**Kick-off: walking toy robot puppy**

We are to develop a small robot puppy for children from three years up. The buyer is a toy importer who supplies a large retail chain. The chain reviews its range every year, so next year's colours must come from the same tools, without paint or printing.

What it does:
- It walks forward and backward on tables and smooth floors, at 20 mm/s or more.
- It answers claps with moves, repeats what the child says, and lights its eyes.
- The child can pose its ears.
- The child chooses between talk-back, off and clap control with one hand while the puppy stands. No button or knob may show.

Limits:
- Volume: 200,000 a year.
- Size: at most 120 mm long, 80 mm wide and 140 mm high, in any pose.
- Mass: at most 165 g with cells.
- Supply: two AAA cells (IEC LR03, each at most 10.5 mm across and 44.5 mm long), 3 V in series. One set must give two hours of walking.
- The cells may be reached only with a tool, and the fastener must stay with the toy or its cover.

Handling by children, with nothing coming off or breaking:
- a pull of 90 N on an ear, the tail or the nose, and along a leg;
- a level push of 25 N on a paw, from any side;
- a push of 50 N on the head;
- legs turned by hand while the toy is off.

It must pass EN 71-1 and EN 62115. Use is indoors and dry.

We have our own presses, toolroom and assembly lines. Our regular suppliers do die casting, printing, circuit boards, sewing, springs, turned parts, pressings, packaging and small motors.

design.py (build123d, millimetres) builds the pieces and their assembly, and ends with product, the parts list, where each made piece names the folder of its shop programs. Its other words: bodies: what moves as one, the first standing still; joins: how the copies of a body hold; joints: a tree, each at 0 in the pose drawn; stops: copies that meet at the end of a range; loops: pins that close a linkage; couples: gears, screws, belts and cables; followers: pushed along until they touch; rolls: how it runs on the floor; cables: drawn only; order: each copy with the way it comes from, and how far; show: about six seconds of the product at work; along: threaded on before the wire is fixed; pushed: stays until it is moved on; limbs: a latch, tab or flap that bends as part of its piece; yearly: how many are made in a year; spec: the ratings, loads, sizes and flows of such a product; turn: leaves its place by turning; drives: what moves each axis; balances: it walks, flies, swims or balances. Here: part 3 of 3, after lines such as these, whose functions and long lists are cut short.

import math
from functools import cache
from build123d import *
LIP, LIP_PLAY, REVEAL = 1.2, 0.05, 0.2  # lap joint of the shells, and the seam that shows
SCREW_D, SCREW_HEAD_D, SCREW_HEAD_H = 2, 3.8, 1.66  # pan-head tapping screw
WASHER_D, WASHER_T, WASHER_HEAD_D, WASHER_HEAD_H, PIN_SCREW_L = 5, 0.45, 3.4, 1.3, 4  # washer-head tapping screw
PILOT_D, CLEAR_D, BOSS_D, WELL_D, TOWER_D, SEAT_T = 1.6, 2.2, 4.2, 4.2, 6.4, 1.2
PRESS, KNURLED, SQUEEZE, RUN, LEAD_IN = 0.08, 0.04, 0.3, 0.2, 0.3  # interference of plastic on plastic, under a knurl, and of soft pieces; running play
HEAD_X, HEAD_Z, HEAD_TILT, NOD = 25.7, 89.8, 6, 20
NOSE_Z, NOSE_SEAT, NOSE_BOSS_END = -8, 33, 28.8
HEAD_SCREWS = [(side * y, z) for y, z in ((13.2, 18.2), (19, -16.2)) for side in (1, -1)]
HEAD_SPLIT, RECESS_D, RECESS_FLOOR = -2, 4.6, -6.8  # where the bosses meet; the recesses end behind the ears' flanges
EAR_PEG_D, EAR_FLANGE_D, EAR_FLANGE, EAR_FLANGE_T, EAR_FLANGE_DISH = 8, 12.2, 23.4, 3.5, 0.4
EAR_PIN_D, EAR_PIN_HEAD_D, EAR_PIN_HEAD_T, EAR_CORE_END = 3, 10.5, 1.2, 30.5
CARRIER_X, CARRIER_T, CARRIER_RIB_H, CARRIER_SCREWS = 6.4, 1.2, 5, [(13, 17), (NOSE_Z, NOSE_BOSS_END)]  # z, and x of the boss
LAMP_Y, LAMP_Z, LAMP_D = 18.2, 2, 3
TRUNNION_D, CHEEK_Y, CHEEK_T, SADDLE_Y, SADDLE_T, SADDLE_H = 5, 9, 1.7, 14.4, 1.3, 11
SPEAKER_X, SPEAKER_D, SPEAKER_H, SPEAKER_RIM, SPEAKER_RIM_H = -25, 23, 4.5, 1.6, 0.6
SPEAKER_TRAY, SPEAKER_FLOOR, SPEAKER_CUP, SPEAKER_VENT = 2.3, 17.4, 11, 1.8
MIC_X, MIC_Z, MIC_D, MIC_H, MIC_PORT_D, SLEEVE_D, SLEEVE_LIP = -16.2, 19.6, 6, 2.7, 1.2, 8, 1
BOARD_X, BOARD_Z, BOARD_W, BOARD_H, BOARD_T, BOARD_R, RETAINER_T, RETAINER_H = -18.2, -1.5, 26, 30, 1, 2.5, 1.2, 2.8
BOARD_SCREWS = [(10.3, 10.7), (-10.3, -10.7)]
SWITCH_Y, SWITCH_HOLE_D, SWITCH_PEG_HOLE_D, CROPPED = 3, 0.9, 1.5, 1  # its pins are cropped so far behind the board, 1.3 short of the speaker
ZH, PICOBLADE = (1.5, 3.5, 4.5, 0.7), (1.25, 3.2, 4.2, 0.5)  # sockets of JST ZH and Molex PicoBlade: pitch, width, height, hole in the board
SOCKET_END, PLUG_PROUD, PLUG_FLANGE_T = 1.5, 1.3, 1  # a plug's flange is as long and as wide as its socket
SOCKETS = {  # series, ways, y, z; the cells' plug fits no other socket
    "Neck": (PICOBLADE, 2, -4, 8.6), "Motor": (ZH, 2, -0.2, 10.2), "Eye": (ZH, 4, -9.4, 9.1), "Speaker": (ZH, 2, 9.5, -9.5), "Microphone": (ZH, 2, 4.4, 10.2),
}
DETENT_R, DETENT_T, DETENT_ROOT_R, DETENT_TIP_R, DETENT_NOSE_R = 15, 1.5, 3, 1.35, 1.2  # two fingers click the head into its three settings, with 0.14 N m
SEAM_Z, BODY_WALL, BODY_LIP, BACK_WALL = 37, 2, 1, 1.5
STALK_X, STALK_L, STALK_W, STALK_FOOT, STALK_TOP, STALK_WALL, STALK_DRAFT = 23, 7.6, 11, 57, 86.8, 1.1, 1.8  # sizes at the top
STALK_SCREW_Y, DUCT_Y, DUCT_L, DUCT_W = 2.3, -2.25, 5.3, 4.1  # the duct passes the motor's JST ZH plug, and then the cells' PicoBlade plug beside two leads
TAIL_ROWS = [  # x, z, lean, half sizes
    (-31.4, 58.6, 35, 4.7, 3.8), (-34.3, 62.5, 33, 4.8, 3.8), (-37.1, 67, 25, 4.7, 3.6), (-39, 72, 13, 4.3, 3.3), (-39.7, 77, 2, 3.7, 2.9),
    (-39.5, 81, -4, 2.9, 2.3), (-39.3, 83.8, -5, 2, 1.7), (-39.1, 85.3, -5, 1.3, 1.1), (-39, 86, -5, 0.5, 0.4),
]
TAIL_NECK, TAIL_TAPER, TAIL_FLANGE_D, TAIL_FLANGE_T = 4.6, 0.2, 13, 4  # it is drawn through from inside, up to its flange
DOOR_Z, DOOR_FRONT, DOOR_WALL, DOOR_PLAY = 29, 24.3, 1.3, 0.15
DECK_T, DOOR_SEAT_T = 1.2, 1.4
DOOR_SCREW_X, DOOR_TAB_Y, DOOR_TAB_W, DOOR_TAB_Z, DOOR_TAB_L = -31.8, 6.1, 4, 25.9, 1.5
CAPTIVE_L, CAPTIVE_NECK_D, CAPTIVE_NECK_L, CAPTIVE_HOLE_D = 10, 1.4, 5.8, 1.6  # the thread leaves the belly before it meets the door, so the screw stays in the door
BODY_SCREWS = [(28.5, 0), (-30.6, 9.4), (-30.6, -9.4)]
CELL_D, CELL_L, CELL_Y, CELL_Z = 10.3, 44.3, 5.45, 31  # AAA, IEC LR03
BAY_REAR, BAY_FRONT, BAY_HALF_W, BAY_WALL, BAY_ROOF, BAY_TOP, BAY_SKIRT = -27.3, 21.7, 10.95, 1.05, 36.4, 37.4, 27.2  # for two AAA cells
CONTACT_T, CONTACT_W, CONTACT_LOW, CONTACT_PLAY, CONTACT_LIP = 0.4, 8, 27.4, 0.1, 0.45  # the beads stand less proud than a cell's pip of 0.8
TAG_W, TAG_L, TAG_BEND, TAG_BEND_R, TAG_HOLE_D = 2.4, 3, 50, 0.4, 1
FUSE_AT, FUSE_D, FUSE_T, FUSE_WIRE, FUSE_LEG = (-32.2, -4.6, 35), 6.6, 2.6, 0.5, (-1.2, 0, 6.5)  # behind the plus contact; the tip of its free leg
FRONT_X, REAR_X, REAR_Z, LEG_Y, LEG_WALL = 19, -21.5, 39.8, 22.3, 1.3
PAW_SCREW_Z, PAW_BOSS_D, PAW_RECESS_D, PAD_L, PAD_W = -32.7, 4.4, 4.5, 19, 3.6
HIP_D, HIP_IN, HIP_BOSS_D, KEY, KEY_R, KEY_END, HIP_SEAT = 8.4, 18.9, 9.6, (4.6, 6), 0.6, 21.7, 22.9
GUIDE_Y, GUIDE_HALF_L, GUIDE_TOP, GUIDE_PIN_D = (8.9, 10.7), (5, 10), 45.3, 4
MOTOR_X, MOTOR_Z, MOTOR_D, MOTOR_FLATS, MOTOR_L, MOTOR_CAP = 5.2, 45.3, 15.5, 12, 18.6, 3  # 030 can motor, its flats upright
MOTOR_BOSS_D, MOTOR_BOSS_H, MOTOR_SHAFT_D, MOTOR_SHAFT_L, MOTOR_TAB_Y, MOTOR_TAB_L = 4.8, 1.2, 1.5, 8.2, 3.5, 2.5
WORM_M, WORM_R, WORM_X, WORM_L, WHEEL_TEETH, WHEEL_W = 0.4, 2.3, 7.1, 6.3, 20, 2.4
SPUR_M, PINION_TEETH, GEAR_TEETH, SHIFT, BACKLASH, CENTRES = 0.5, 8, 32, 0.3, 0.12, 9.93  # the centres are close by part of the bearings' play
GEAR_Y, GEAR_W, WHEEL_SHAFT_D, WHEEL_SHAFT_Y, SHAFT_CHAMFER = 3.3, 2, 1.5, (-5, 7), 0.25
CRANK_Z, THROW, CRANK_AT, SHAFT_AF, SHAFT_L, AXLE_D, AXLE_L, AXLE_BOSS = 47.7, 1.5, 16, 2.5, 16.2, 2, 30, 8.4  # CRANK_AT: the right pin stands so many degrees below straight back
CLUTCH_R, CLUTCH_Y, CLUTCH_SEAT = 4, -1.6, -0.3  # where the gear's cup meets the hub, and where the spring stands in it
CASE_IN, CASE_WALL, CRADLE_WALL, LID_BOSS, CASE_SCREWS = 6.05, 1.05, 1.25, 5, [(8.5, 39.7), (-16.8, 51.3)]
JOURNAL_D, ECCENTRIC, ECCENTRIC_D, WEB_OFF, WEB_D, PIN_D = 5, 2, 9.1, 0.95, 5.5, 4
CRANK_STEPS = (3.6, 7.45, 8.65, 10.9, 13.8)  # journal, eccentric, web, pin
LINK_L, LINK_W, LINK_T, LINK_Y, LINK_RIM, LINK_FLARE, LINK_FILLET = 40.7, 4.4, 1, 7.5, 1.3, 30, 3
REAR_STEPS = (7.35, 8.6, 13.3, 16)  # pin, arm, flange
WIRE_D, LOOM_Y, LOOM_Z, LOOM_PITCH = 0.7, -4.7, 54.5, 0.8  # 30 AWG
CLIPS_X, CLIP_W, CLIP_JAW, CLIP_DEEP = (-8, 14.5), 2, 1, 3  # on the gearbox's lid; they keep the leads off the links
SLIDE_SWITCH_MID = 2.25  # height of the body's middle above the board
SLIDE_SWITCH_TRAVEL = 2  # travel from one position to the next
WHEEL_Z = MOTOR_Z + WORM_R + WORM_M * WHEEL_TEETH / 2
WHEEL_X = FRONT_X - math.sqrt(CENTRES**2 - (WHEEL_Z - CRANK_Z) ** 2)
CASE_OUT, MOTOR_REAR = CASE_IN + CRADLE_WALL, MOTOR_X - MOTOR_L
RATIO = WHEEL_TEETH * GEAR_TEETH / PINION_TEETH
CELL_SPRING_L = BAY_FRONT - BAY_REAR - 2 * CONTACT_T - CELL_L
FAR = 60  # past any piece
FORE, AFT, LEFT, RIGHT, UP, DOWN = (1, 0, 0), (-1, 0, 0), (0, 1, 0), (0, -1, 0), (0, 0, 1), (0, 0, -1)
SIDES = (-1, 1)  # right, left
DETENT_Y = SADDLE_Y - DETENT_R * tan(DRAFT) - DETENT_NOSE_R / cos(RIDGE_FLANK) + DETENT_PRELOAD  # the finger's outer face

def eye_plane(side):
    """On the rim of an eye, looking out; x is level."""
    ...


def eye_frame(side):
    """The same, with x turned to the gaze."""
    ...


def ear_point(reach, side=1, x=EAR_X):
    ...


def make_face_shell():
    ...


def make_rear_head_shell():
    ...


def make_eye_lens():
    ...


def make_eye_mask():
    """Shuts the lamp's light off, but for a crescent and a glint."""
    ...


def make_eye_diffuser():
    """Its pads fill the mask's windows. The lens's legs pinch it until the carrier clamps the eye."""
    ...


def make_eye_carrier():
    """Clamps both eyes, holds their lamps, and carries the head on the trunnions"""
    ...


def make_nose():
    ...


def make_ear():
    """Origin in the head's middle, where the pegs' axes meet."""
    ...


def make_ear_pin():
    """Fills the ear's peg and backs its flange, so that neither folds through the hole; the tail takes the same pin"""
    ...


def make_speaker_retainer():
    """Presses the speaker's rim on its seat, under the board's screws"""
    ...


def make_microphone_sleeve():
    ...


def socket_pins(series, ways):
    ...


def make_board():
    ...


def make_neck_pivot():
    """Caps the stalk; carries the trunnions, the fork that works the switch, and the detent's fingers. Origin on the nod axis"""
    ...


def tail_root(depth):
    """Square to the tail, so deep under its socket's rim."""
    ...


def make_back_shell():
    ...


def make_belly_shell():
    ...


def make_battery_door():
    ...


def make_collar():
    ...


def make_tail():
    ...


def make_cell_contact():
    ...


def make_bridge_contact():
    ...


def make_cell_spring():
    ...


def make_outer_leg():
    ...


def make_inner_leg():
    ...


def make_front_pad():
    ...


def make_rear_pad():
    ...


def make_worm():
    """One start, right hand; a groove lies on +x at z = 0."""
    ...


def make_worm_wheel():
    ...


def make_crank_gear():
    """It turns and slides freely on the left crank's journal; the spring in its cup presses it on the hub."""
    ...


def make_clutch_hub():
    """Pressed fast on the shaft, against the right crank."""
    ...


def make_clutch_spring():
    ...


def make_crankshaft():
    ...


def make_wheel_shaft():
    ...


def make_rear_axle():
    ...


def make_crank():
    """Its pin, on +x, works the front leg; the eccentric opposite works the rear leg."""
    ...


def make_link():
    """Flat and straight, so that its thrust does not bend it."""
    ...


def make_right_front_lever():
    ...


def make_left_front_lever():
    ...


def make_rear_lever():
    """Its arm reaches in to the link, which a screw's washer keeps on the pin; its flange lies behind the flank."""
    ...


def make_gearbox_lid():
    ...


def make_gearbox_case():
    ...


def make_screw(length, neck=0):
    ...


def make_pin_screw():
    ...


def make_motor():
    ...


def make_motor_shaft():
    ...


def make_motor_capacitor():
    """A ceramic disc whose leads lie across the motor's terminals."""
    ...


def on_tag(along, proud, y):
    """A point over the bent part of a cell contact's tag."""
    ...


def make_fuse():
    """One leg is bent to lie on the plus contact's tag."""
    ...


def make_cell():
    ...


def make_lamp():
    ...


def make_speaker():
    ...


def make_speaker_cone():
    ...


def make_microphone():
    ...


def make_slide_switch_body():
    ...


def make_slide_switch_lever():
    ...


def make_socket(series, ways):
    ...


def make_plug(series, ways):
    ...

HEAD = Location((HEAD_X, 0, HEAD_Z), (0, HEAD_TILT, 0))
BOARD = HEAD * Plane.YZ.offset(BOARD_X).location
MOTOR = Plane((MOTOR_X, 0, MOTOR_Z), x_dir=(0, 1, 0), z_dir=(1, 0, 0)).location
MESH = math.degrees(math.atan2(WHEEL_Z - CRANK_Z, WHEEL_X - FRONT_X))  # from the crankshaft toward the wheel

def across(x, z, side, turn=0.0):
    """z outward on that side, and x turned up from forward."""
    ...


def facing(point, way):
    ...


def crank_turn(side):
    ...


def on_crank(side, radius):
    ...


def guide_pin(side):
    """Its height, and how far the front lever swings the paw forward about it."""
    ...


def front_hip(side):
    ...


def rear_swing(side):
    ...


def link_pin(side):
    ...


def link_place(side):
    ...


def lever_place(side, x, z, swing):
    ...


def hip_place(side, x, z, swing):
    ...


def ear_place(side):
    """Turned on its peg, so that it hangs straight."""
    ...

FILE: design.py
HIPS = [hip_place(s, *front_hip(s)) for s in SIDES] + [hip_place(s, REAR_X, REAR_Z, rear_swing(s)) for s in SIDES]
LEGS = [hip * Rot(0, 0, 90 - 90 * s) for hip, s in zip(HIPS, 2 * SIDES)]
PAWS = [hip * Pos(0, 0, PAW_SCREW_Z) * Rot(90, 0, 0) for hip in HIPS]
EYES = [HEAD * eye_frame(s) for s in SIDES]
MIC = HEAD * facing((MIC_X + SLEEVE_LIP + MIC_H, 0, MIC_Z), (-1, 0, 0))
SPEAKER = HEAD * Plane((SPEAKER_X, 0, 0), x_dir=(0, -1, 0), z_dir=(-1, 0, 0)).location
SOCKET_PLACES = {name: BOARD * Pos(u, v, BOARD_T) for name, (_, _, u, v) in SOCKETS.items()}
SWITCH = BOARD * Location((SWITCH_Y, 0, BOARD_T), (0, 0, 90))
WHEEL_TURN = MESH + 180 + 180 / PINION_TEETH - (crank_turn(1) - MESH) * GEAR_TEETH / PINION_TEETH
WORM_TURN = 90 - 360 * (WHEEL_X - WORM_X) / (math.pi * WORM_M) - (WHEEL_TURN + 90) * WHEEL_TEETH

PIN_SCREWS = [across(*on_crank(s, THROW), s) * Pos(0, 0, CRANK_STEPS[4]) for s in SIDES] + [across(*link_pin(s), -s) * Pos(0, 0, -REAR_STEPS[0]) for s in SIDES]
EAR_PINS = [HEAD * facing(ear_point(EAR_FLANGE - EAR_FLANGE_T, s), ear_point(1, s, 0)) for s in SIDES] + [tail_root(TAIL_NECK + TAIL_FLANGE_T - SQUEEZE / 2).location]  # the third is in the tail
CRANKSHAFT = across(FRONT_X, CRANK_Z, 1, crank_turn(1))
CELL_REAR, CELL_FRONT = BAY_REAR + CONTACT_T, BAY_FRONT - CONTACT_T


# ------------------------------------------------------------------ names, joints and leads
def copies(name, *numbers):
    return [f"{name}-{n}" for n in numbers]


def made(name, material, finish, **more):
    return name, {"folder": name.lower().replace(" ", "_"), "material": material, "finish": finish, **more}


def bought(name, sold_as, material, finish, grams):
    return name, {"bought": sold_as, "material": material, "finish": finish, "grams": grams}


def bought_screw(name, sold_as, plain, length, grams):
    thread = {"male": True, "d": SCREW_D, "pitch": -0.6, "from": [0, 0, -plain], "to": [0, 0, -length]}
    return name, bought(name, sold_as, "steel", "zinc steel", grams)[1] | {"threads": [thread]}


def head_point(*point):
    return tuple((HEAD * Pos(*point)).position)


def head_way(way):
    return tuple(Vector(way).normalized().rotate(Axis.Y, HEAD_TILT))


def put(what, way=None, travel=30):
    return {"put": [what] if isinstance(what, str) else what} | ({"from": tuple(way), "travel": travel} if way else {})


def hinge(name, on, moves, at, axis=RIGHT, **more):
    return {"name": name, "type": "hinge", "on": on, "moves": moves, "at": tuple(at), "axis": tuple(axis), **more}


def in_side(x_and_z, y):
    return x_and_z[0], y, x_and_z[1]


def lead(colour, plug, pin, in_body=(), in_head=()):
    """A wire from its terminal, through points with their directions, to a pin of a plug."""
    series, ways, y, z = SOCKETS[plug]
    in_head = [*in_head, ((BOARD_X + BOARD_T + series[2] + PLUG_PROUD, y, z + socket_pins(series, ways)[pin]), AFT)]
    through = [["body", p, tuple(Vector(way).normalized())] for p, way in in_body] + [["head", head_point(*p), head_way(way)] for p, way in in_head]
    return {"d": WIRE_D, "finish": f"{colour} plastic", "through": through}


def neck_lead(colour, plug, pin, side, layer, start):
    """Through both clips and up the stalk, two by two; a loop in the head takes up the nod, and the length that lets the back be lifted."""
    y, z, shift = LOOM_Y + side * LOOM_PITCH / 2, LOOM_Z + layer * LOOM_PITCH / 2, layer * LOOM_PITCH / 2
    rise = STALK_X - shift, DUCT_Y + side * LOOM_PITCH / 2
    clips = [((x + end * CLIP_W, y, z), FORE) for x in CLIPS_X for end in SIDES]
    _, _, plug_y, _ = SOCKETS[plug]
    loop_y = plug_y + 1 - layer + side * LOOM_PITCH / 2
    slack = [((1.5, loop_y, 17), UP), ((-2.5, loop_y, 22), AFT), ((-6.5, loop_y, 15.5 + pin), DOWN)]
    return lead(colour, plug, pin, [*start, *clips, ((*rise, STALK_FOOT + 3), UP), ((*rise, HEAD_Z + 3), UP)], slack)


def plus_lead():
    leg = tuple(Vector(FUSE_AT) + Vector(FUSE_LEG))
    return neck_lead("red", "Neck", 0, -1, 1, [(leg, UP), ((-29.5, -4.6, 44.8), FORE), ((-22.3, -4.8, 50), (0.4, 0, 1)), ((-17, LOOM_Y - LOOM_PITCH / 2, LOOM_Z + 0.6), FORE)])


def minus_lead():
    tag = tuple(on_tag(TAG_L - 0.8, WIRE_D / 2, CELL_Y))
    return neck_lead("black", "Neck", 1, 1, 1, [(tag, UP), ((-22.8, 2.6, 45.2), (0.4, -1, 0.6)), ((-21.4, -2.4, 50.4), (0.2, -0.6, 1)), ((-17, LOOM_Y + LOOM_PITCH / 2, LOOM_Z + 0.6), FORE)])


def motor_lead(colour, pin, side):
    tab = MOTOR_REAR - MOTOR_TAB_L, side * MOTOR_TAB_Y, MOTOR_Z + 0.6
    over = [((-20.2, -4.4, 50), UP)] if side < 0 else [((-19.8, 1.6, 48.6), (-0.2, -1, 0.8)), ((-19.6, -2.6, 52.4), (0.5, -0.7, 1))]
    return neck_lead(colour, "Motor", pin, side, -1, [(tab, AFT), *over, ((-16.5, LOOM_Y + side * LOOM_PITCH / 2, LOOM_Z - LOOM_PITCH / 2), FORE)])


def lamp_lead(colour, pin, side, leg):
    """Under the ear's pin and over the saddle, with a loop that lets the face be held aside. The cathodes take the middle pins."""
    way = [((CARRIER_X - 5, side * LAMP_Y, LAMP_Z + leg * 1.25), AFT), ((-1.6 + leg * 0.5, side * 16.6, 5.6), (0, -side * 0.6, 1))]
    over = [((4.4 + leg * 0.5, 9, 9), RIGHT), ((4.4 + leg * 0.5, -2, 9), RIGHT)] if side > 0 else [((1 + leg * 0.5, -11.5, 9.4), (0.3, 1, 0.7))]
    y, wider = -7.8 + side * LOOM_PITCH / 2, leg * LOOM_PITCH / 2
    slack = [((3 + wider, y, 16), UP), ((-2, y, 21 + wider), AFT), ((-6.2 - wider, y, 15), DOWN)]
    return lead(colour, "Eye", pin, in_head=way + over + slack)


def speaker_lead(colour, pin):
    y, x = 2 * pin - 1, SPEAKER_X + SPEAKER_TRAY + 1.1
    return lead(colour, "Speaker", pin, in_head=[((x, y, -7), (0.7, 0, -1)), ((x + 1.4, 2.5 + y / 2, -13.5), (0.1, 0.3, -1)), ((-17, 4.4 + y / 2, -17.6), (1, 0.4, -0.1)), ((-10.6, 8.3 + y / 2, -17), (1, 0.3, 0.2)), ((-6.8, 9.5 + y / 2, -12.8 + y / 3), UP)])


def microphone_lead(colour, pin):
    y = 1.1 - 2.2 * pin
    return lead(colour, "Microphone", pin, in_head=[((MIC_X + SLEEVE_LIP + MIC_H + 0.2, y, MIC_Z), FORE), ((-8.2 - pin, 4 + y / 2, 15), (0, 0.3, -1))])


if __name__ == "__main__":
    screw = {length: make_screw(length) for length in (6.5, 8, 12)}
    socket, plug = {ways: make_socket(ZH, ways) for ways in (2, 4)}, {ways: make_plug(ZH, ways) for ways in (2, 4)}
    lens, mask, diffuser, lamp, ear, ear_pin = make_eye_lens(), make_eye_mask(), make_eye_diffuser(), make_lamp(), make_ear(), make_ear_pin()
    outer_leg, inner_leg, front_pad, rear_pad = make_outer_leg(), make_inner_leg(), make_front_pad(), make_rear_pad()
    crank, link, rear_lever, pin_screw = make_crank(), make_link(), make_rear_lever(), make_pin_screw()
    cell, cell_contact, cell_spring = make_cell(), make_cell_contact(), make_cell_spring()
    assembly = Compound(
        children=[
            Location() * make_belly_shell(),  # Belly shell-1
            Location() * make_back_shell(),  # Back shell-1
            Location() * make_battery_door(),  # Battery door-1
            Location() * make_collar(),  # Collar-1
            Location() * make_tail(),  # Tail-1
            *[facing((x, y, SEAM_Z + REVEAL - SEAT_T), DOWN) * screw[8] for x, y in BODY_SCREWS],  # Body screw
            facing((DOOR_SCREW_X, 0, DOOR_Z - DOOR_SEAT_T), DOWN) * make_screw(CAPTIVE_L, CAPTIVE_NECK_L),  # Door screw-1
            *[Plane.YZ.offset(BAY_REAR).location * Pos(s * CELL_Y, CONTACT_LOW) * cell_contact for s in SIDES],  # Cell contact
            Plane((BAY_FRONT, 0, CONTACT_LOW), x_dir=RIGHT, z_dir=AFT).location * make_bridge_contact(),  # Bridge contact-1
            Pos(*FUSE_AT) * make_fuse(),  # Fuse-1
            facing((CELL_FRONT, -CELL_Y, CELL_Z), AFT) * cell_spring,  # Cell spring-1
            facing((CELL_REAR, CELL_Y, CELL_Z), FORE) * cell_spring,  # Cell spring-2
            facing((CELL_FRONT - CELL_SPRING_L, -CELL_Y, CELL_Z), AFT) * cell,  # Cell-1
            facing((CELL_REAR + CELL_SPRING_L, CELL_Y, CELL_Z), FORE) * cell,  # Cell-2
            across(0, 0, -1) * make_gearbox_lid(),  # Gearbox lid-1
            across(0, 0, -1) * make_gearbox_case(),  # Gearbox case-1
            *[facing((x, -LID_BOSS, z), RIGHT) * screw[12] for x, z in CASE_SCREWS],  # Gearbox screw
            MOTOR * make_motor(),  # Motor-1
            MOTOR * make_motor_shaft(),  # Motor shaft-1
            MOTOR * Location((0, 0, -MOTOR_L - MOTOR_TAB_L), (180, 0, 0)) * make_motor_capacitor(),  # Motor capacitor-1
            MOTOR * Location((0, 0, WORM_X - MOTOR_X), (0, 0, WORM_TURN)) * make_worm(),  # Worm-1
            facing((WHEEL_X, sum(WHEEL_SHAFT_Y) / 2, WHEEL_Z), LEFT) * make_wheel_shaft(),  # Wheel shaft-1
            across(WHEEL_X, WHEEL_Z, 1, WHEEL_TURN) * make_worm_wheel(),  # Worm wheel-1
            CRANKSHAFT * make_crankshaft(),  # Crankshaft-1
            CRANKSHAFT * make_crank_gear(),  # Crank gear-1
            CRANKSHAFT * make_clutch_hub(),  # Clutch hub-1
            CRANKSHAFT * Pos(0, 0, CLUTCH_SEAT) * make_clutch_spring(),  # Clutch spring-1

            *[across(FRONT_X, CRANK_Z, s, crank_turn(s)) * crank for s in SIDES],  # Crank
            *[link_place(s) * link for s in SIDES],  # Link
            across(REAR_X, REAR_Z, 1) * make_rear_axle(),  # Rear axle-1
            lever_place(-1, FRONT_X, *guide_pin(-1)) * make_right_front_lever(),  # Right front lever-1
            lever_place(1, FRONT_X, *guide_pin(1)) * make_left_front_lever(),  # Left front lever-1
            *[lever_place(s, REAR_X, REAR_Z, rear_swing(s)) * rear_lever for s in SIDES],  # Rear lever
            *[place * pin_screw for place in PIN_SCREWS],  # Pin screw
            *[leg * inner_leg for leg in LEGS],  # Inner leg
            *[leg * outer_leg for leg in LEGS],  # Outer leg
            *[leg * facing((0, HIP_SEAT - LEG_Y, 0), LEFT) * screw[6.5] for leg in LEGS],  # Hip screw
            *[leg * facing((0, -PAD_W / 2 - SEAT_T, PAW_SCREW_Z), RIGHT) * screw[8] for leg in LEGS],  # Paw screw
            *[paw * front_pad for paw in PAWS[:2]],  # Front pad
            *[paw * rear_pad for paw in PAWS[2:]],  # Rear pad
            Pos(HEAD_X, 0, HEAD_Z) * make_neck_pivot(),  # Neck pivot-1
            facing((STALK_X, STALK_SCREW_Y, STALK_TOP - SEAT_T), DOWN) * screw[6.5],  # Neck screw-1
            HEAD * make_rear_head_shell(),  # Rear head shell-1
            HEAD * make_face_shell(),  # Face shell-1
            *[HEAD * facing((RECESS_FLOOR, y, z), AFT) * screw[12] for y, z in HEAD_SCREWS],  # Head screw
            *[ear_place(s) * ear for s in SIDES],  # Ear
            *[place * ear_pin for place in EAR_PINS],  # Ear pin
            HEAD * make_nose(),  # Nose-1
            *[eye * lens for eye in EYES],  # Eye lens
            *[eye * mask for eye in EYES],  # Eye mask
            *[eye * diffuser for eye in EYES],  # Eye diffuser
            HEAD * make_eye_carrier(),  # Eye carrier-1
            *[HEAD * facing((x - SEAT_T, 0, z), AFT) * screw[6.5] for z, x in CARRIER_SCREWS],  # Carrier screw
            *[HEAD * Plane.YZ.offset(CARRIER_X - 1).location * Pos(s * LAMP_Y, LAMP_Z) * lamp for s in SIDES],  # Lamp
            SPEAKER * make_speaker(),  # Speaker-1
            SPEAKER * make_speaker_cone(),  # Speaker cone-1
            HEAD * make_speaker_retainer(),  # Speaker retainer-1
            MIC * make_microphone_sleeve(),  # Microphone sleeve-1
            MIC * make_microphone(),  # Microphone-1
            BOARD * make_board(),  # Board-1
            *[BOARD * Pos(y, z, BOARD_T) * screw[6.5] for y, z in BOARD_SCREWS],  # Board screw
            SWITCH * make_slide_switch_body(),  # Mode switch-1
            SWITCH * make_slide_switch_lever(),  # Switch lever-1
            SOCKET_PLACES["Neck"] * make_socket(PICOBLADE, 2),  # Neck socket-1
            SOCKET_PLACES["Neck"] * make_plug(PICOBLADE, 2),  # Neck plug-1
            SOCKET_PLACES["Motor"] * socket[2],  # Motor socket-1
            SOCKET_PLACES["Motor"] * plug[2],  # Motor plug-1
            SOCKET_PLACES["Eye"] * socket[4],  # Eye socket-1
            SOCKET_PLACES["Eye"] * plug[4],  # Eye plug-1
            *[SOCKET_PLACES[name] * socket[2] for name in ("Speaker", "Microphone")],  # Sound socket
            *[SOCKET_PLACES[name] * plug[2] for name in ("Speaker", "Microphone")],  # Sound plug
        ]
    )

WHITE, BLUE, BLACK, NATURAL = "#f6f4f8 plastic", "#00a0dc plastic", "black plastic", "#ebe8dc plastic"
SCREWS = {"Body": 8, "Gearbox": 12, "Hip": 6.5, "Paw": 8, "Neck": 6.5, "Head": 12, "Carrier": 6.5, "Board": 6.5}
MOTOR_NAME, SPEAKER_NAME = "small brushed DC motor 030, 3 V, 7500 rpm, stall 0.46 A, knurled shaft", "film speaker 23 x 4.5, 8 ohm, 0.25 W"
SWITCH_NAME = "slide switch SP3T, 3 positions, 10.6 x 4.4, 2 mm travel, lever 3"
HANDS = {-1: "right", 1: "left"}
LEG_NAMES = [f"{end} {HANDS[s]} leg" for end in ("front", "rear") for s in SIDES]
LEVERS = ["Right front lever-1", "Left front lever-1", "Rear lever-1", "Rear lever-2"]
PADS = copies("Front pad", 1, 2) + copies("Rear pad", 1, 2)
FACE_WAY, BACK_WAY = head_way(FORE), head_way(AFT)
PLUGS = ["Neck plug-1", "Motor plug-1", "Eye plug-1", "Sound plug-1", "Sound plug-2"]
TAIL_WAY = [(a[0] - b[0], 0, a[1] - b[1]) for a, b in zip(TAIL_ROWS[:5], TAIL_ROWS[1:])] + [(0, 0, -FAR / 2)]  # it follows its own curve through the hole
SOCKET_NAMES = [name.replace("plug", "socket") for name in PLUGS]

product = {
    "name": "Walking robot puppy",
    "yearly": 200000,
    "pieces": dict(
        [made(name, "ABS", WHITE) for name in ("Belly shell", "Back shell", "Battery door", "Rear head shell", "Face shell")]
        + [made(name, "ABS", BLUE) for name in ("Collar", "Inner leg", "Outer leg")]
        + [made(name, "TPE", BLUE) for name in ("Ear", "Tail", "Front pad")]
        + [made(name, "ABS", BLACK) for name in ("Nose", "Eye mask", "Eye carrier", "Speaker retainer", "Ear pin", "Gearbox lid", "Gearbox case")]
        + [made(name, "acetal (POM)", NATURAL) for name in ("Worm", "Crank gear", "Clutch hub", "Crank", "Rear lever", "Neck pivot")]
        + [made(name, "acetal (POM)", BLACK) for name in ("Right front lever", "Left front lever")]
        + [made(name, "cold-heading steel C10C", "steel") for name in ("Crankshaft", "Wheel shaft", "Rear axle")]
        + [made(name, "steel DC01", "nickel", set=True) for name in ("Cell contact", "Bridge contact")]
        + [made("Cell spring", "spring steel", "nickel"), made("Clutch spring", "stainless steel 304", "stainless steel"), made("Rear pad", "TPE", NATURAL)]
        + [made("Worm wheel", "PA6", NATURAL), made("Eye lens", "PC", "clear"), made("Eye diffuser", "PS", "#dcecfa plastic")]
        + [made("Microphone sleeve", "rubber", "black rubber"), made("Board", "FR4", "green"), made("Link", "steel DC01", "zinc steel")]
        + [(f"{use} screw", {"bought": f"TAPPING 2x{length}"}) for use, length in SCREWS.items()]
        + [
            ("Cell", {"bought": "CELL AAA", "grams": 11.5}),
            ("Lamp", {"bought": "LED 3", "finish": "clear"}),  # white, 2.8 V
            bought_screw("Door screw", f"captive tapping screw 2 x {CAPTIVE_L}", CAPTIVE_NECK_L, CAPTIVE_L, 0.25),
            bought_screw("Pin screw", f"washer-head tapping screw 2 x {PIN_SCREW_L}", 0, PIN_SCREW_L, 0.17),
            bought("Fuse", "resettable fuse PTC 0.5 A hold, 1 A trip, radial", "epoxy", "#d8b020 plastic", 0.2),
            bought("Motor", MOTOR_NAME, "steel", "zinc steel", 10.8),
            bought("Motor shaft", MOTOR_NAME, "steel", "steel", 0.2),
            bought("Motor capacitor", "ceramic disc capacitor 100 nF 50 V", "ceramic", "#c87828 plastic", 0.1),
            bought("Speaker", SPEAKER_NAME, "steel", "zinc steel", 3.4),
            bought("Speaker cone", SPEAKER_NAME, "PET", BLACK, 0.1),
            bought("Microphone", "electret microphone capsule 6 x 2.7", "aluminium", "aluminium", 0.2),
            bought("Mode switch", SWITCH_NAME, "zinc steel", "zinc steel", 0.46),
            bought("Switch lever", SWITCH_NAME, "pom", BLACK, 0.04),
        ]
        + [bought(f"Neck {half}", f"Molex PicoBlade {half} 2-pin, 1 A", "PA6", NATURAL, 0.06) for half in ("socket", "plug")]
        + [bought(f"{use} {half}", f"JST ZH {half} {ways}-pin, 1 A", "PA6", NATURAL, 0.04 * ways) for use, ways in (("Motor", 2), ("Eye", 4), ("Sound", 2)) for half in ("socket", "plug")]
    ),
    "bodies": {
        "body": ["Belly shell-1"],
        "rotor": ["Motor shaft-1", "Worm-1"],
        "worm wheel": ["Worm wheel-1"],
        "crankshaft": ["Crankshaft-1", "Crank gear-1", "Clutch hub-1", "Clutch spring-1", "Crank-1", "Crank-2", "Pin screw-1", "Pin screw-2"],  # the gear turns with the rest until the clutch slips
        **{f"{HANDS[s]} link": [f"Link-{n}"] for n, s in enumerate(SIDES, 1)},
        **{leg: [lever, f"Inner leg-{n}", f"Outer leg-{n}", f"Hip screw-{n}", f"Paw screw-{n}", pad] + [f"Pin screw-{n}"] * (n > 2) for n, (leg, lever, pad) in enumerate(zip(LEG_NAMES, LEVERS, PADS), 1)},
        "head": [f"{name}-1" for name in ("Rear head shell", "Face shell", "Nose", "Eye carrier", "Speaker", "Speaker cone", "Speaker retainer", "Microphone", "Microphone sleeve", "Board", "Mode switch")]
        + [f"{name}-{n}" for name in ("Eye lens", "Eye mask", "Eye diffuser", "Lamp", "Carrier screw", "Board screw") for n in (1, 2)]
        + copies("Head screw", 1, 2, 3, 4) + PLUGS + SOCKET_NAMES,
        "switch lever": ["Switch lever-1"],
        **{f"{HANDS[s]} ear": [f"Ear-{n}", f"Ear pin-{n}"] for n, s in enumerate(SIDES, 1)},
    },
    "joins": [
        ["Tail-1", "Back shell-1", "press"],
        ["Ear pin-3", "Tail-1", "press"],
        ["Collar-1", "Back shell-1", "glue"],  # solvent cement, so that it can't ride up against the head
        ["Worm-1", "Motor shaft-1", "press"],
        ["Clutch hub-1", "Crankshaft-1", "press"],
        ["Motor capacitor-1", "Motor-1", "solder"],
        ["Fuse-1", "Cell contact-1", "solder"],
        ["Wheel shaft-1", "Gearbox lid-1", "press"],
        ["Cell spring-1", "Bridge contact-1", "solder"],
        ["Cell spring-2", "Cell contact-2", "solder"],
        ["Microphone-1", "Microphone sleeve-1", "press"],
        ["Microphone sleeve-1", "Rear head shell-1", "press"],
        *[[plate, "Belly shell-1", "stake"] for plate in ("Cell contact-1", "Cell contact-2", "Bridge contact-1")],  # their tags are bent over on the bay's roof
        *[[f"Crank-{n}", "Crankshaft-1", "press"] for n in (1, 2)],
        *[[f"Ear pin-{n}", f"Ear-{n}", "press"] for n in (1, 2)],
        *[[f"Eye diffuser-{n}", f"Eye lens-{n}", "press"] for n in (1, 2)],
        *[[f"Lamp-{n}", "Eye carrier-1", "glue"] for n in (1, 2)],
        *[[f"Inner leg-{n}", f"Outer leg-{n}", "press"] for n in (1, 2, 3, 4)],
        *[[part, "Board-1", "solder"] for part in ("Mode switch-1", *SOCKET_NAMES)],
        *[[plug, socket, "press"] for plug, socket in zip(PLUGS, SOCKET_NAMES)],  # they hold by their contacts' friction, and pull off by hand
    ],
    "joints": [
        hinge("crank", "body", "crankshaft", (FRONT_X, 0, CRANK_Z)),  # acetal journals, greased, in the ABS gearbox: 0.02 m/s at 75 rpm
        hinge("worm wheel", "body", "worm wheel", (WHEEL_X, 0, WHEEL_Z)),
        hinge("motor", "body", "rotor", (MOTOR_X, 0, MOTOR_Z), FORE),
        *[hinge(f"{HANDS[s]} crank pin", "crankshaft", f"front {HANDS[s]} leg", in_side(on_crank(s, THROW), s * (CRANK_STEPS[4] - 1))) for s in SIDES],
        *[hinge(f"{HANDS[s]} eccentric", "crankshaft", f"{HANDS[s]} link", in_side(on_crank(s, -ECCENTRIC), s * (LINK_Y + LINK_T / 2))) for s in SIDES],
        *[hinge(f"rear {HANDS[s]} hip", "body", f"rear {HANDS[s]} leg", (REAR_X, s * AXLE_L / 2, REAR_Z)) for s in SIDES],
        hinge("nod", "body", "head", (HEAD_X, 0, HEAD_Z), range=[0, NOD], holds_by=["right detent", "Rear head shell-1"]),  # talk-back, off, walk
        {"name": "mode", "type": "slide", "on": "head", "moves": "switch lever", "at": tuple((SWITCH * Pos(0, 0, SLIDE_SWITCH_MID)).position), "axis": head_way(UP), "range": [0, 2 * SLIDE_SWITCH_TRAVEL]},
        *[hinge(f"{HANDS[s]} ear", "head", f"{HANDS[s]} ear", head_point(ear_point(EAR_FLANGE + 1, s)), head_way(ear_point(s, s, 0)), holds_by=[f"Ear-{n}", "Rear head shell-1"]) for n, s in enumerate(SIDES, 1)],
    ],
    "limbs": [
        {"name": f"{HANDS[s]} detent", "of": "Neck pivot-1", "box": list(zip((-DETENT_R - 1.5, -DETENT_ROOT_R), sorted((s * CHEEK_Y, s * SADDLE_Y)), (-DETENT_ROOT_R, DETENT_ROOT_R))), "at": (HEAD_X - DETENT_ROOT_R, s * (DETENT_Y - DETENT_T / 2), HEAD_Z), "axis": (0, 0, s), "range": [0, 5]}
        for s in SIDES
    ],
    "stops": [{"joint": "nod", "at": 0, "between": ["Face shell-1", "Back shell-1"]}, {"joint": "nod", "at": NOD, "between": ["Rear head shell-1", "Back shell-1"]}],
    "loops": [
        *[{"type": "slot", "between": ["body", f"front {HANDS[s]} leg"], "at": (FRONT_X, s * sum(GUIDE_Y) / 2, guide_pin(s)[0]), "axis": RIGHT, "along": UP} for s in SIDES],
        *[{"between": [f"{HANDS[s]} link", f"rear {HANDS[s]} leg"], "at": in_side(link_pin(s), s * (LINK_Y + LINK_T / 2)), "axis": RIGHT} for s in SIDES],
    ],
    "couples": [
        {"follows": "worm wheel", "drive": "motor", "ratio": -1 / WHEEL_TEETH, "between": ["Worm wheel-1", "Worm-1"]},
        {"follows": "crank", "drive": "worm wheel", "ratio": -PINION_TEETH / GEAR_TEETH, "between": ["Crank gear-1", "Worm wheel-1"]},
    ],
    "followers": [
        {"joint": "mode", "between": ["Switch lever-1", "Neck pivot-1"], "pushed": True},
        *[{"joint": f"{HANDS[s]} detent", "between": ["Neck pivot-1", "Rear head shell-1"], "toward": -1} for s in SIDES],
    ],
    "drives": [{"joint": "motor", "by": ["Motor-1", "Motor shaft-1"], "rated": 0.00035, "peak": 0.0015, "speed": 5800 * 6}],  # through 80 : 1 the crank gets 11 mN m at 72 rpm, and 48 stalled; above 110 rpm it would stumble
    "balances": True,
    "rolls": {"along": FORE, "wheels": []},
    # Supply: 3 V from two AAA cells, through a 0.5 A resettable fuse on the plus contact and the neck plug (1 A): 0.2 A when it walks, 0.6 A at most.
    # A boost converter behind the mode switch makes 3.3 V, 30 mA, so that the controller and the lamps ride out the motor's dips.
    # Motor: H-bridge of four 4 A transistors, by the motor plug (1 A): 0.46 A stalled, 0.83 A if it were reversed at speed. No brake or encoder: the worm holds, and moves are timed.
    # The controller reads the motor's current on a shunt, brakes before it reverses, and ends a move that draws over 0.25 A for half a second.
    # Stop: the head's middle setting cuts the controller's supply, and the bridge then brakes the motor.
    # Voice controller: drives both lamps (5 mA each, eye plug) and, by a push-pull pair and a coupling capacitor, the speaker (0.11 W of its 0.25 W, no DC);
    # its own preamplifier hears the microphone, whose bias is filtered (sound plugs).
    # The cells' and the motor's leads are soldered on the bench and laid in the lid's clips; their two plugs pass up the stalk as the back goes on, the motor's first.
    "cables": [
        plus_lead(), minus_lead(), motor_lead("yellow", 0, -1), motor_lead("blue", 1, 1),
        lamp_lead("orange", 0, -1, -1), lamp_lead("black", 1, -1, 1), lamp_lead("black", 2, 1, -1), lamp_lead("orange", 3, 1, 1),
        speaker_lead("white", 0), speaker_lead("white", 1), microphone_lead("red", 0), microphone_lead("black", 1),
    ],
    "order": [
        put("Belly shell-1"),
        {"group": "rear contact", "steps": [put("Cell contact-2"), put("Cell spring-2", FORE)]},
        {"group": "front contact", "steps": [put("Bridge contact-1"), put("Cell spring-1", AFT)]},
        *[put(plate, DOWN) for plate in ("Cell contact-1", "@rear contact", "@front contact")],
        put("Fuse-1", UP),
        {"group": "motor", "steps": [put(["Motor-1", "Motor shaft-1"]), put("Worm-1", FORE), put("Motor capacitor-1", AFT)]},
        {"group": "crankshaft", "steps": [put("Crankshaft-1"), put("Clutch hub-1", RIGHT)]},
        *[
            {"group": f"{HANDS[s]} crank", "steps": [put(f"Crank-{n}"), put(f"Link-{n}", (0, -s, 0)), put(f"Rear lever-{n}", (0, s, 0)), put(f"Pin screw-{n + 2}", (0, -s, 0))]}
            for n, s in enumerate(SIDES, 1)
        ],
        {
            "group": "drive",  # nothing on it is loose once its last screw is in
            "steps": [
                put("Gearbox lid-1"),
                *[put(part, LEFT) for part in ("Wheel shaft-1", "@motor", "Worm wheel-1")],
                put("@right crank", RIGHT),
                *[put(part, LEFT) for part in ("@crankshaft", "Crank gear-1", "Clutch spring-1", "Gearbox case-1")],
                put(copies("Gearbox screw", 1, 2), RIGHT),
                put("Rear axle-1", LEFT, 40),
                put("@left crank", LEFT),
                *[put(part, way) for n, way in enumerate((RIGHT, LEFT), 1) for part in (LEVERS[n - 1], f"Pin screw-{n}")],
            ],
        },
        put("@drive", UP),
        {"group": "microphone", "steps": [put("Microphone sleeve-1"), put("Microphone-1", FACE_WAY)]},
        {"group": "board", "steps": [put("Board-1"), put(["Mode switch-1", "Switch lever-1"], FACE_WAY), put(SOCKET_NAMES, FACE_WAY)]},
        *[{"group": f"{HANDS[s]} eye", "steps": [put(f"Eye lens-{n}")] + [put(f"{part}-{n}", head_way(-eye_plane(s).z_dir), 10) for part in ("Eye mask", "Eye diffuser")]} for n, s in enumerate(SIDES, 1)],
        {"group": "carrier", "steps": [put("Eye carrier-1"), put(copies("Lamp", 1, 2), BACK_WAY)]},
        {
            "group": "face",
            "steps": [
                put("Face shell-1"),
                *[{"put": [f"@{HANDS[s]} eye"], "path": [tuple(Vector(head_way(-eye_plane(s).z_dir)) * 8), tuple(Vector(BACK_WAY) * 30)]} for s in SIDES],
                put("Nose-1", FACE_WAY),
                put("@carrier", BACK_WAY, 40),
                put(copies("Carrier screw", 1, 2), BACK_WAY, 45),
            ],
        },
        {
            "group": "skull",
            "steps": [
                put("Rear head shell-1"),
                *[put(part, FACE_WAY, 40) for part in (["Speaker-1", "Speaker cone-1"], "Speaker retainer-1", "@microphone", "@board", copies("Board screw", 1, 2), PLUGS[3:], "Neck pivot-1")],
            ],
        },
        {"group": "back", "steps": [put("Back shell-1"), {"put": ["Tail-1"], "path": TAIL_WAY}, put("Ear pin-3", -tail_root(0).z_dir, 15), put("Collar-1", UP, 45), put("@skull", UP, 35), put("Neck screw-1", DOWN, 60)]},
        put("@back", UP),
        put(copies("Body screw", 1, 2, 3), DOWN),
        put(PLUGS[:3], FACE_WAY, 40),
        *[{"group": f"{HANDS[s]} ear", "steps": [put(f"Ear-{n}"), put(f"Ear pin-{n}", head_way(ear_point(-1, s, 0)), 15)]} for n, s in enumerate(SIDES, 1)],
        *[put(part, FACE_WAY, 40) for part in ("@right ear", "@left ear", "@face")],
        put(copies("Head screw", 1, 2, 3, 4), BACK_WAY),
        *[
            step
            for n, (leg, way, pad) in enumerate(zip(LEG_NAMES, 2 * [RIGHT, LEFT], PADS), 1)
            for step in (
                put(f"Inner leg-{n}", way),
                put(f"Hip screw-{n}", way),
                {"group": leg, "steps": [put(f"Outer leg-{n}"), put(pad, -Vector(way))]},
                put(f"@{leg}", way),
                put(f"Paw screw-{n}", -Vector(way), 16),
            )
        ],
        put(copies("Cell", 1, 2), DOWN, 20),
        {"put": ["Battery door-1"], "turn": {"at": (DOOR_FRONT, 0, DOOR_TAB_Z - 1.4), "axis": RIGHT, "angle": 3.5}, "path": [(-DOOR_TAB_L - 0.3, 0, 0), (-1.2, 0, -1.3), (-66, 0, 0)]},  # slides in between the hind legs, and swings up on its tabs
        put("Door screw-1", DOWN, 15),  # its thread cuts through the door, until its neck turns freely there
    ],
    "show": [
        {"move": {"nod": NOD, "right ear": 15, "left ear": 15}, "seconds": 0.8},
        {"light": True, "seconds": 0.3},
        {"move": {"motor": 450 * RATIO, "roll": 31}, "seconds": 1.3, "steady": True},
        {"move": {"motor": 0, "roll": 0}, "seconds": 1.3, "steady": True},
        {"move": {"motor": 90 * RATIO}, "seconds": 0.5},
        {"move": {"motor": 0}, "seconds": 0.5},
        {"move": {"nod": 0, "right ear": 0, "left ear": 0}, "seconds": 0.8},
    ],
    "spec": {
        "size": [110, 70, 120],
        "grams": 132,
        "volts": 3,
        "loads": [  # a child's pull on what can be gripped, its push on the head and on a paw, and the legs forced round until the clutch slips
            {"on": "Tail-1", "newtons": 90, "way": UP, "at": in_side(TAIL_ROWS[1][:2], 0)},
            {"on": "Nose-1", "newtons": 90, "way": FACE_WAY, "at": head_point(NOSE_SEAT + 1, 0, NOSE_Z)},
            {"on": "Ear-2", "newtons": 90, "way": head_way(ear_point(1, 1, 0)), "at": head_point(ear_point(EAR_CORE_END))},
            {"on": "Outer leg-2", "newtons": 90, "way": DOWN, "at": tuple(PAWS[1].position)},
            *[{"on": f"Outer leg-{n}", "newtons": 25, "way": way, "at": tuple(PAWS[n - 1].position)} for n in (2, 4) for way in (AFT, RIGHT)],
            {"on": "Neck pivot-1", "newtons": 50, "way": FORE, "at": (HEAD_X, 0, HEAD_Z)},
            {"joint": "crank", "newton_metres": 0.08},
        ],
    },
}
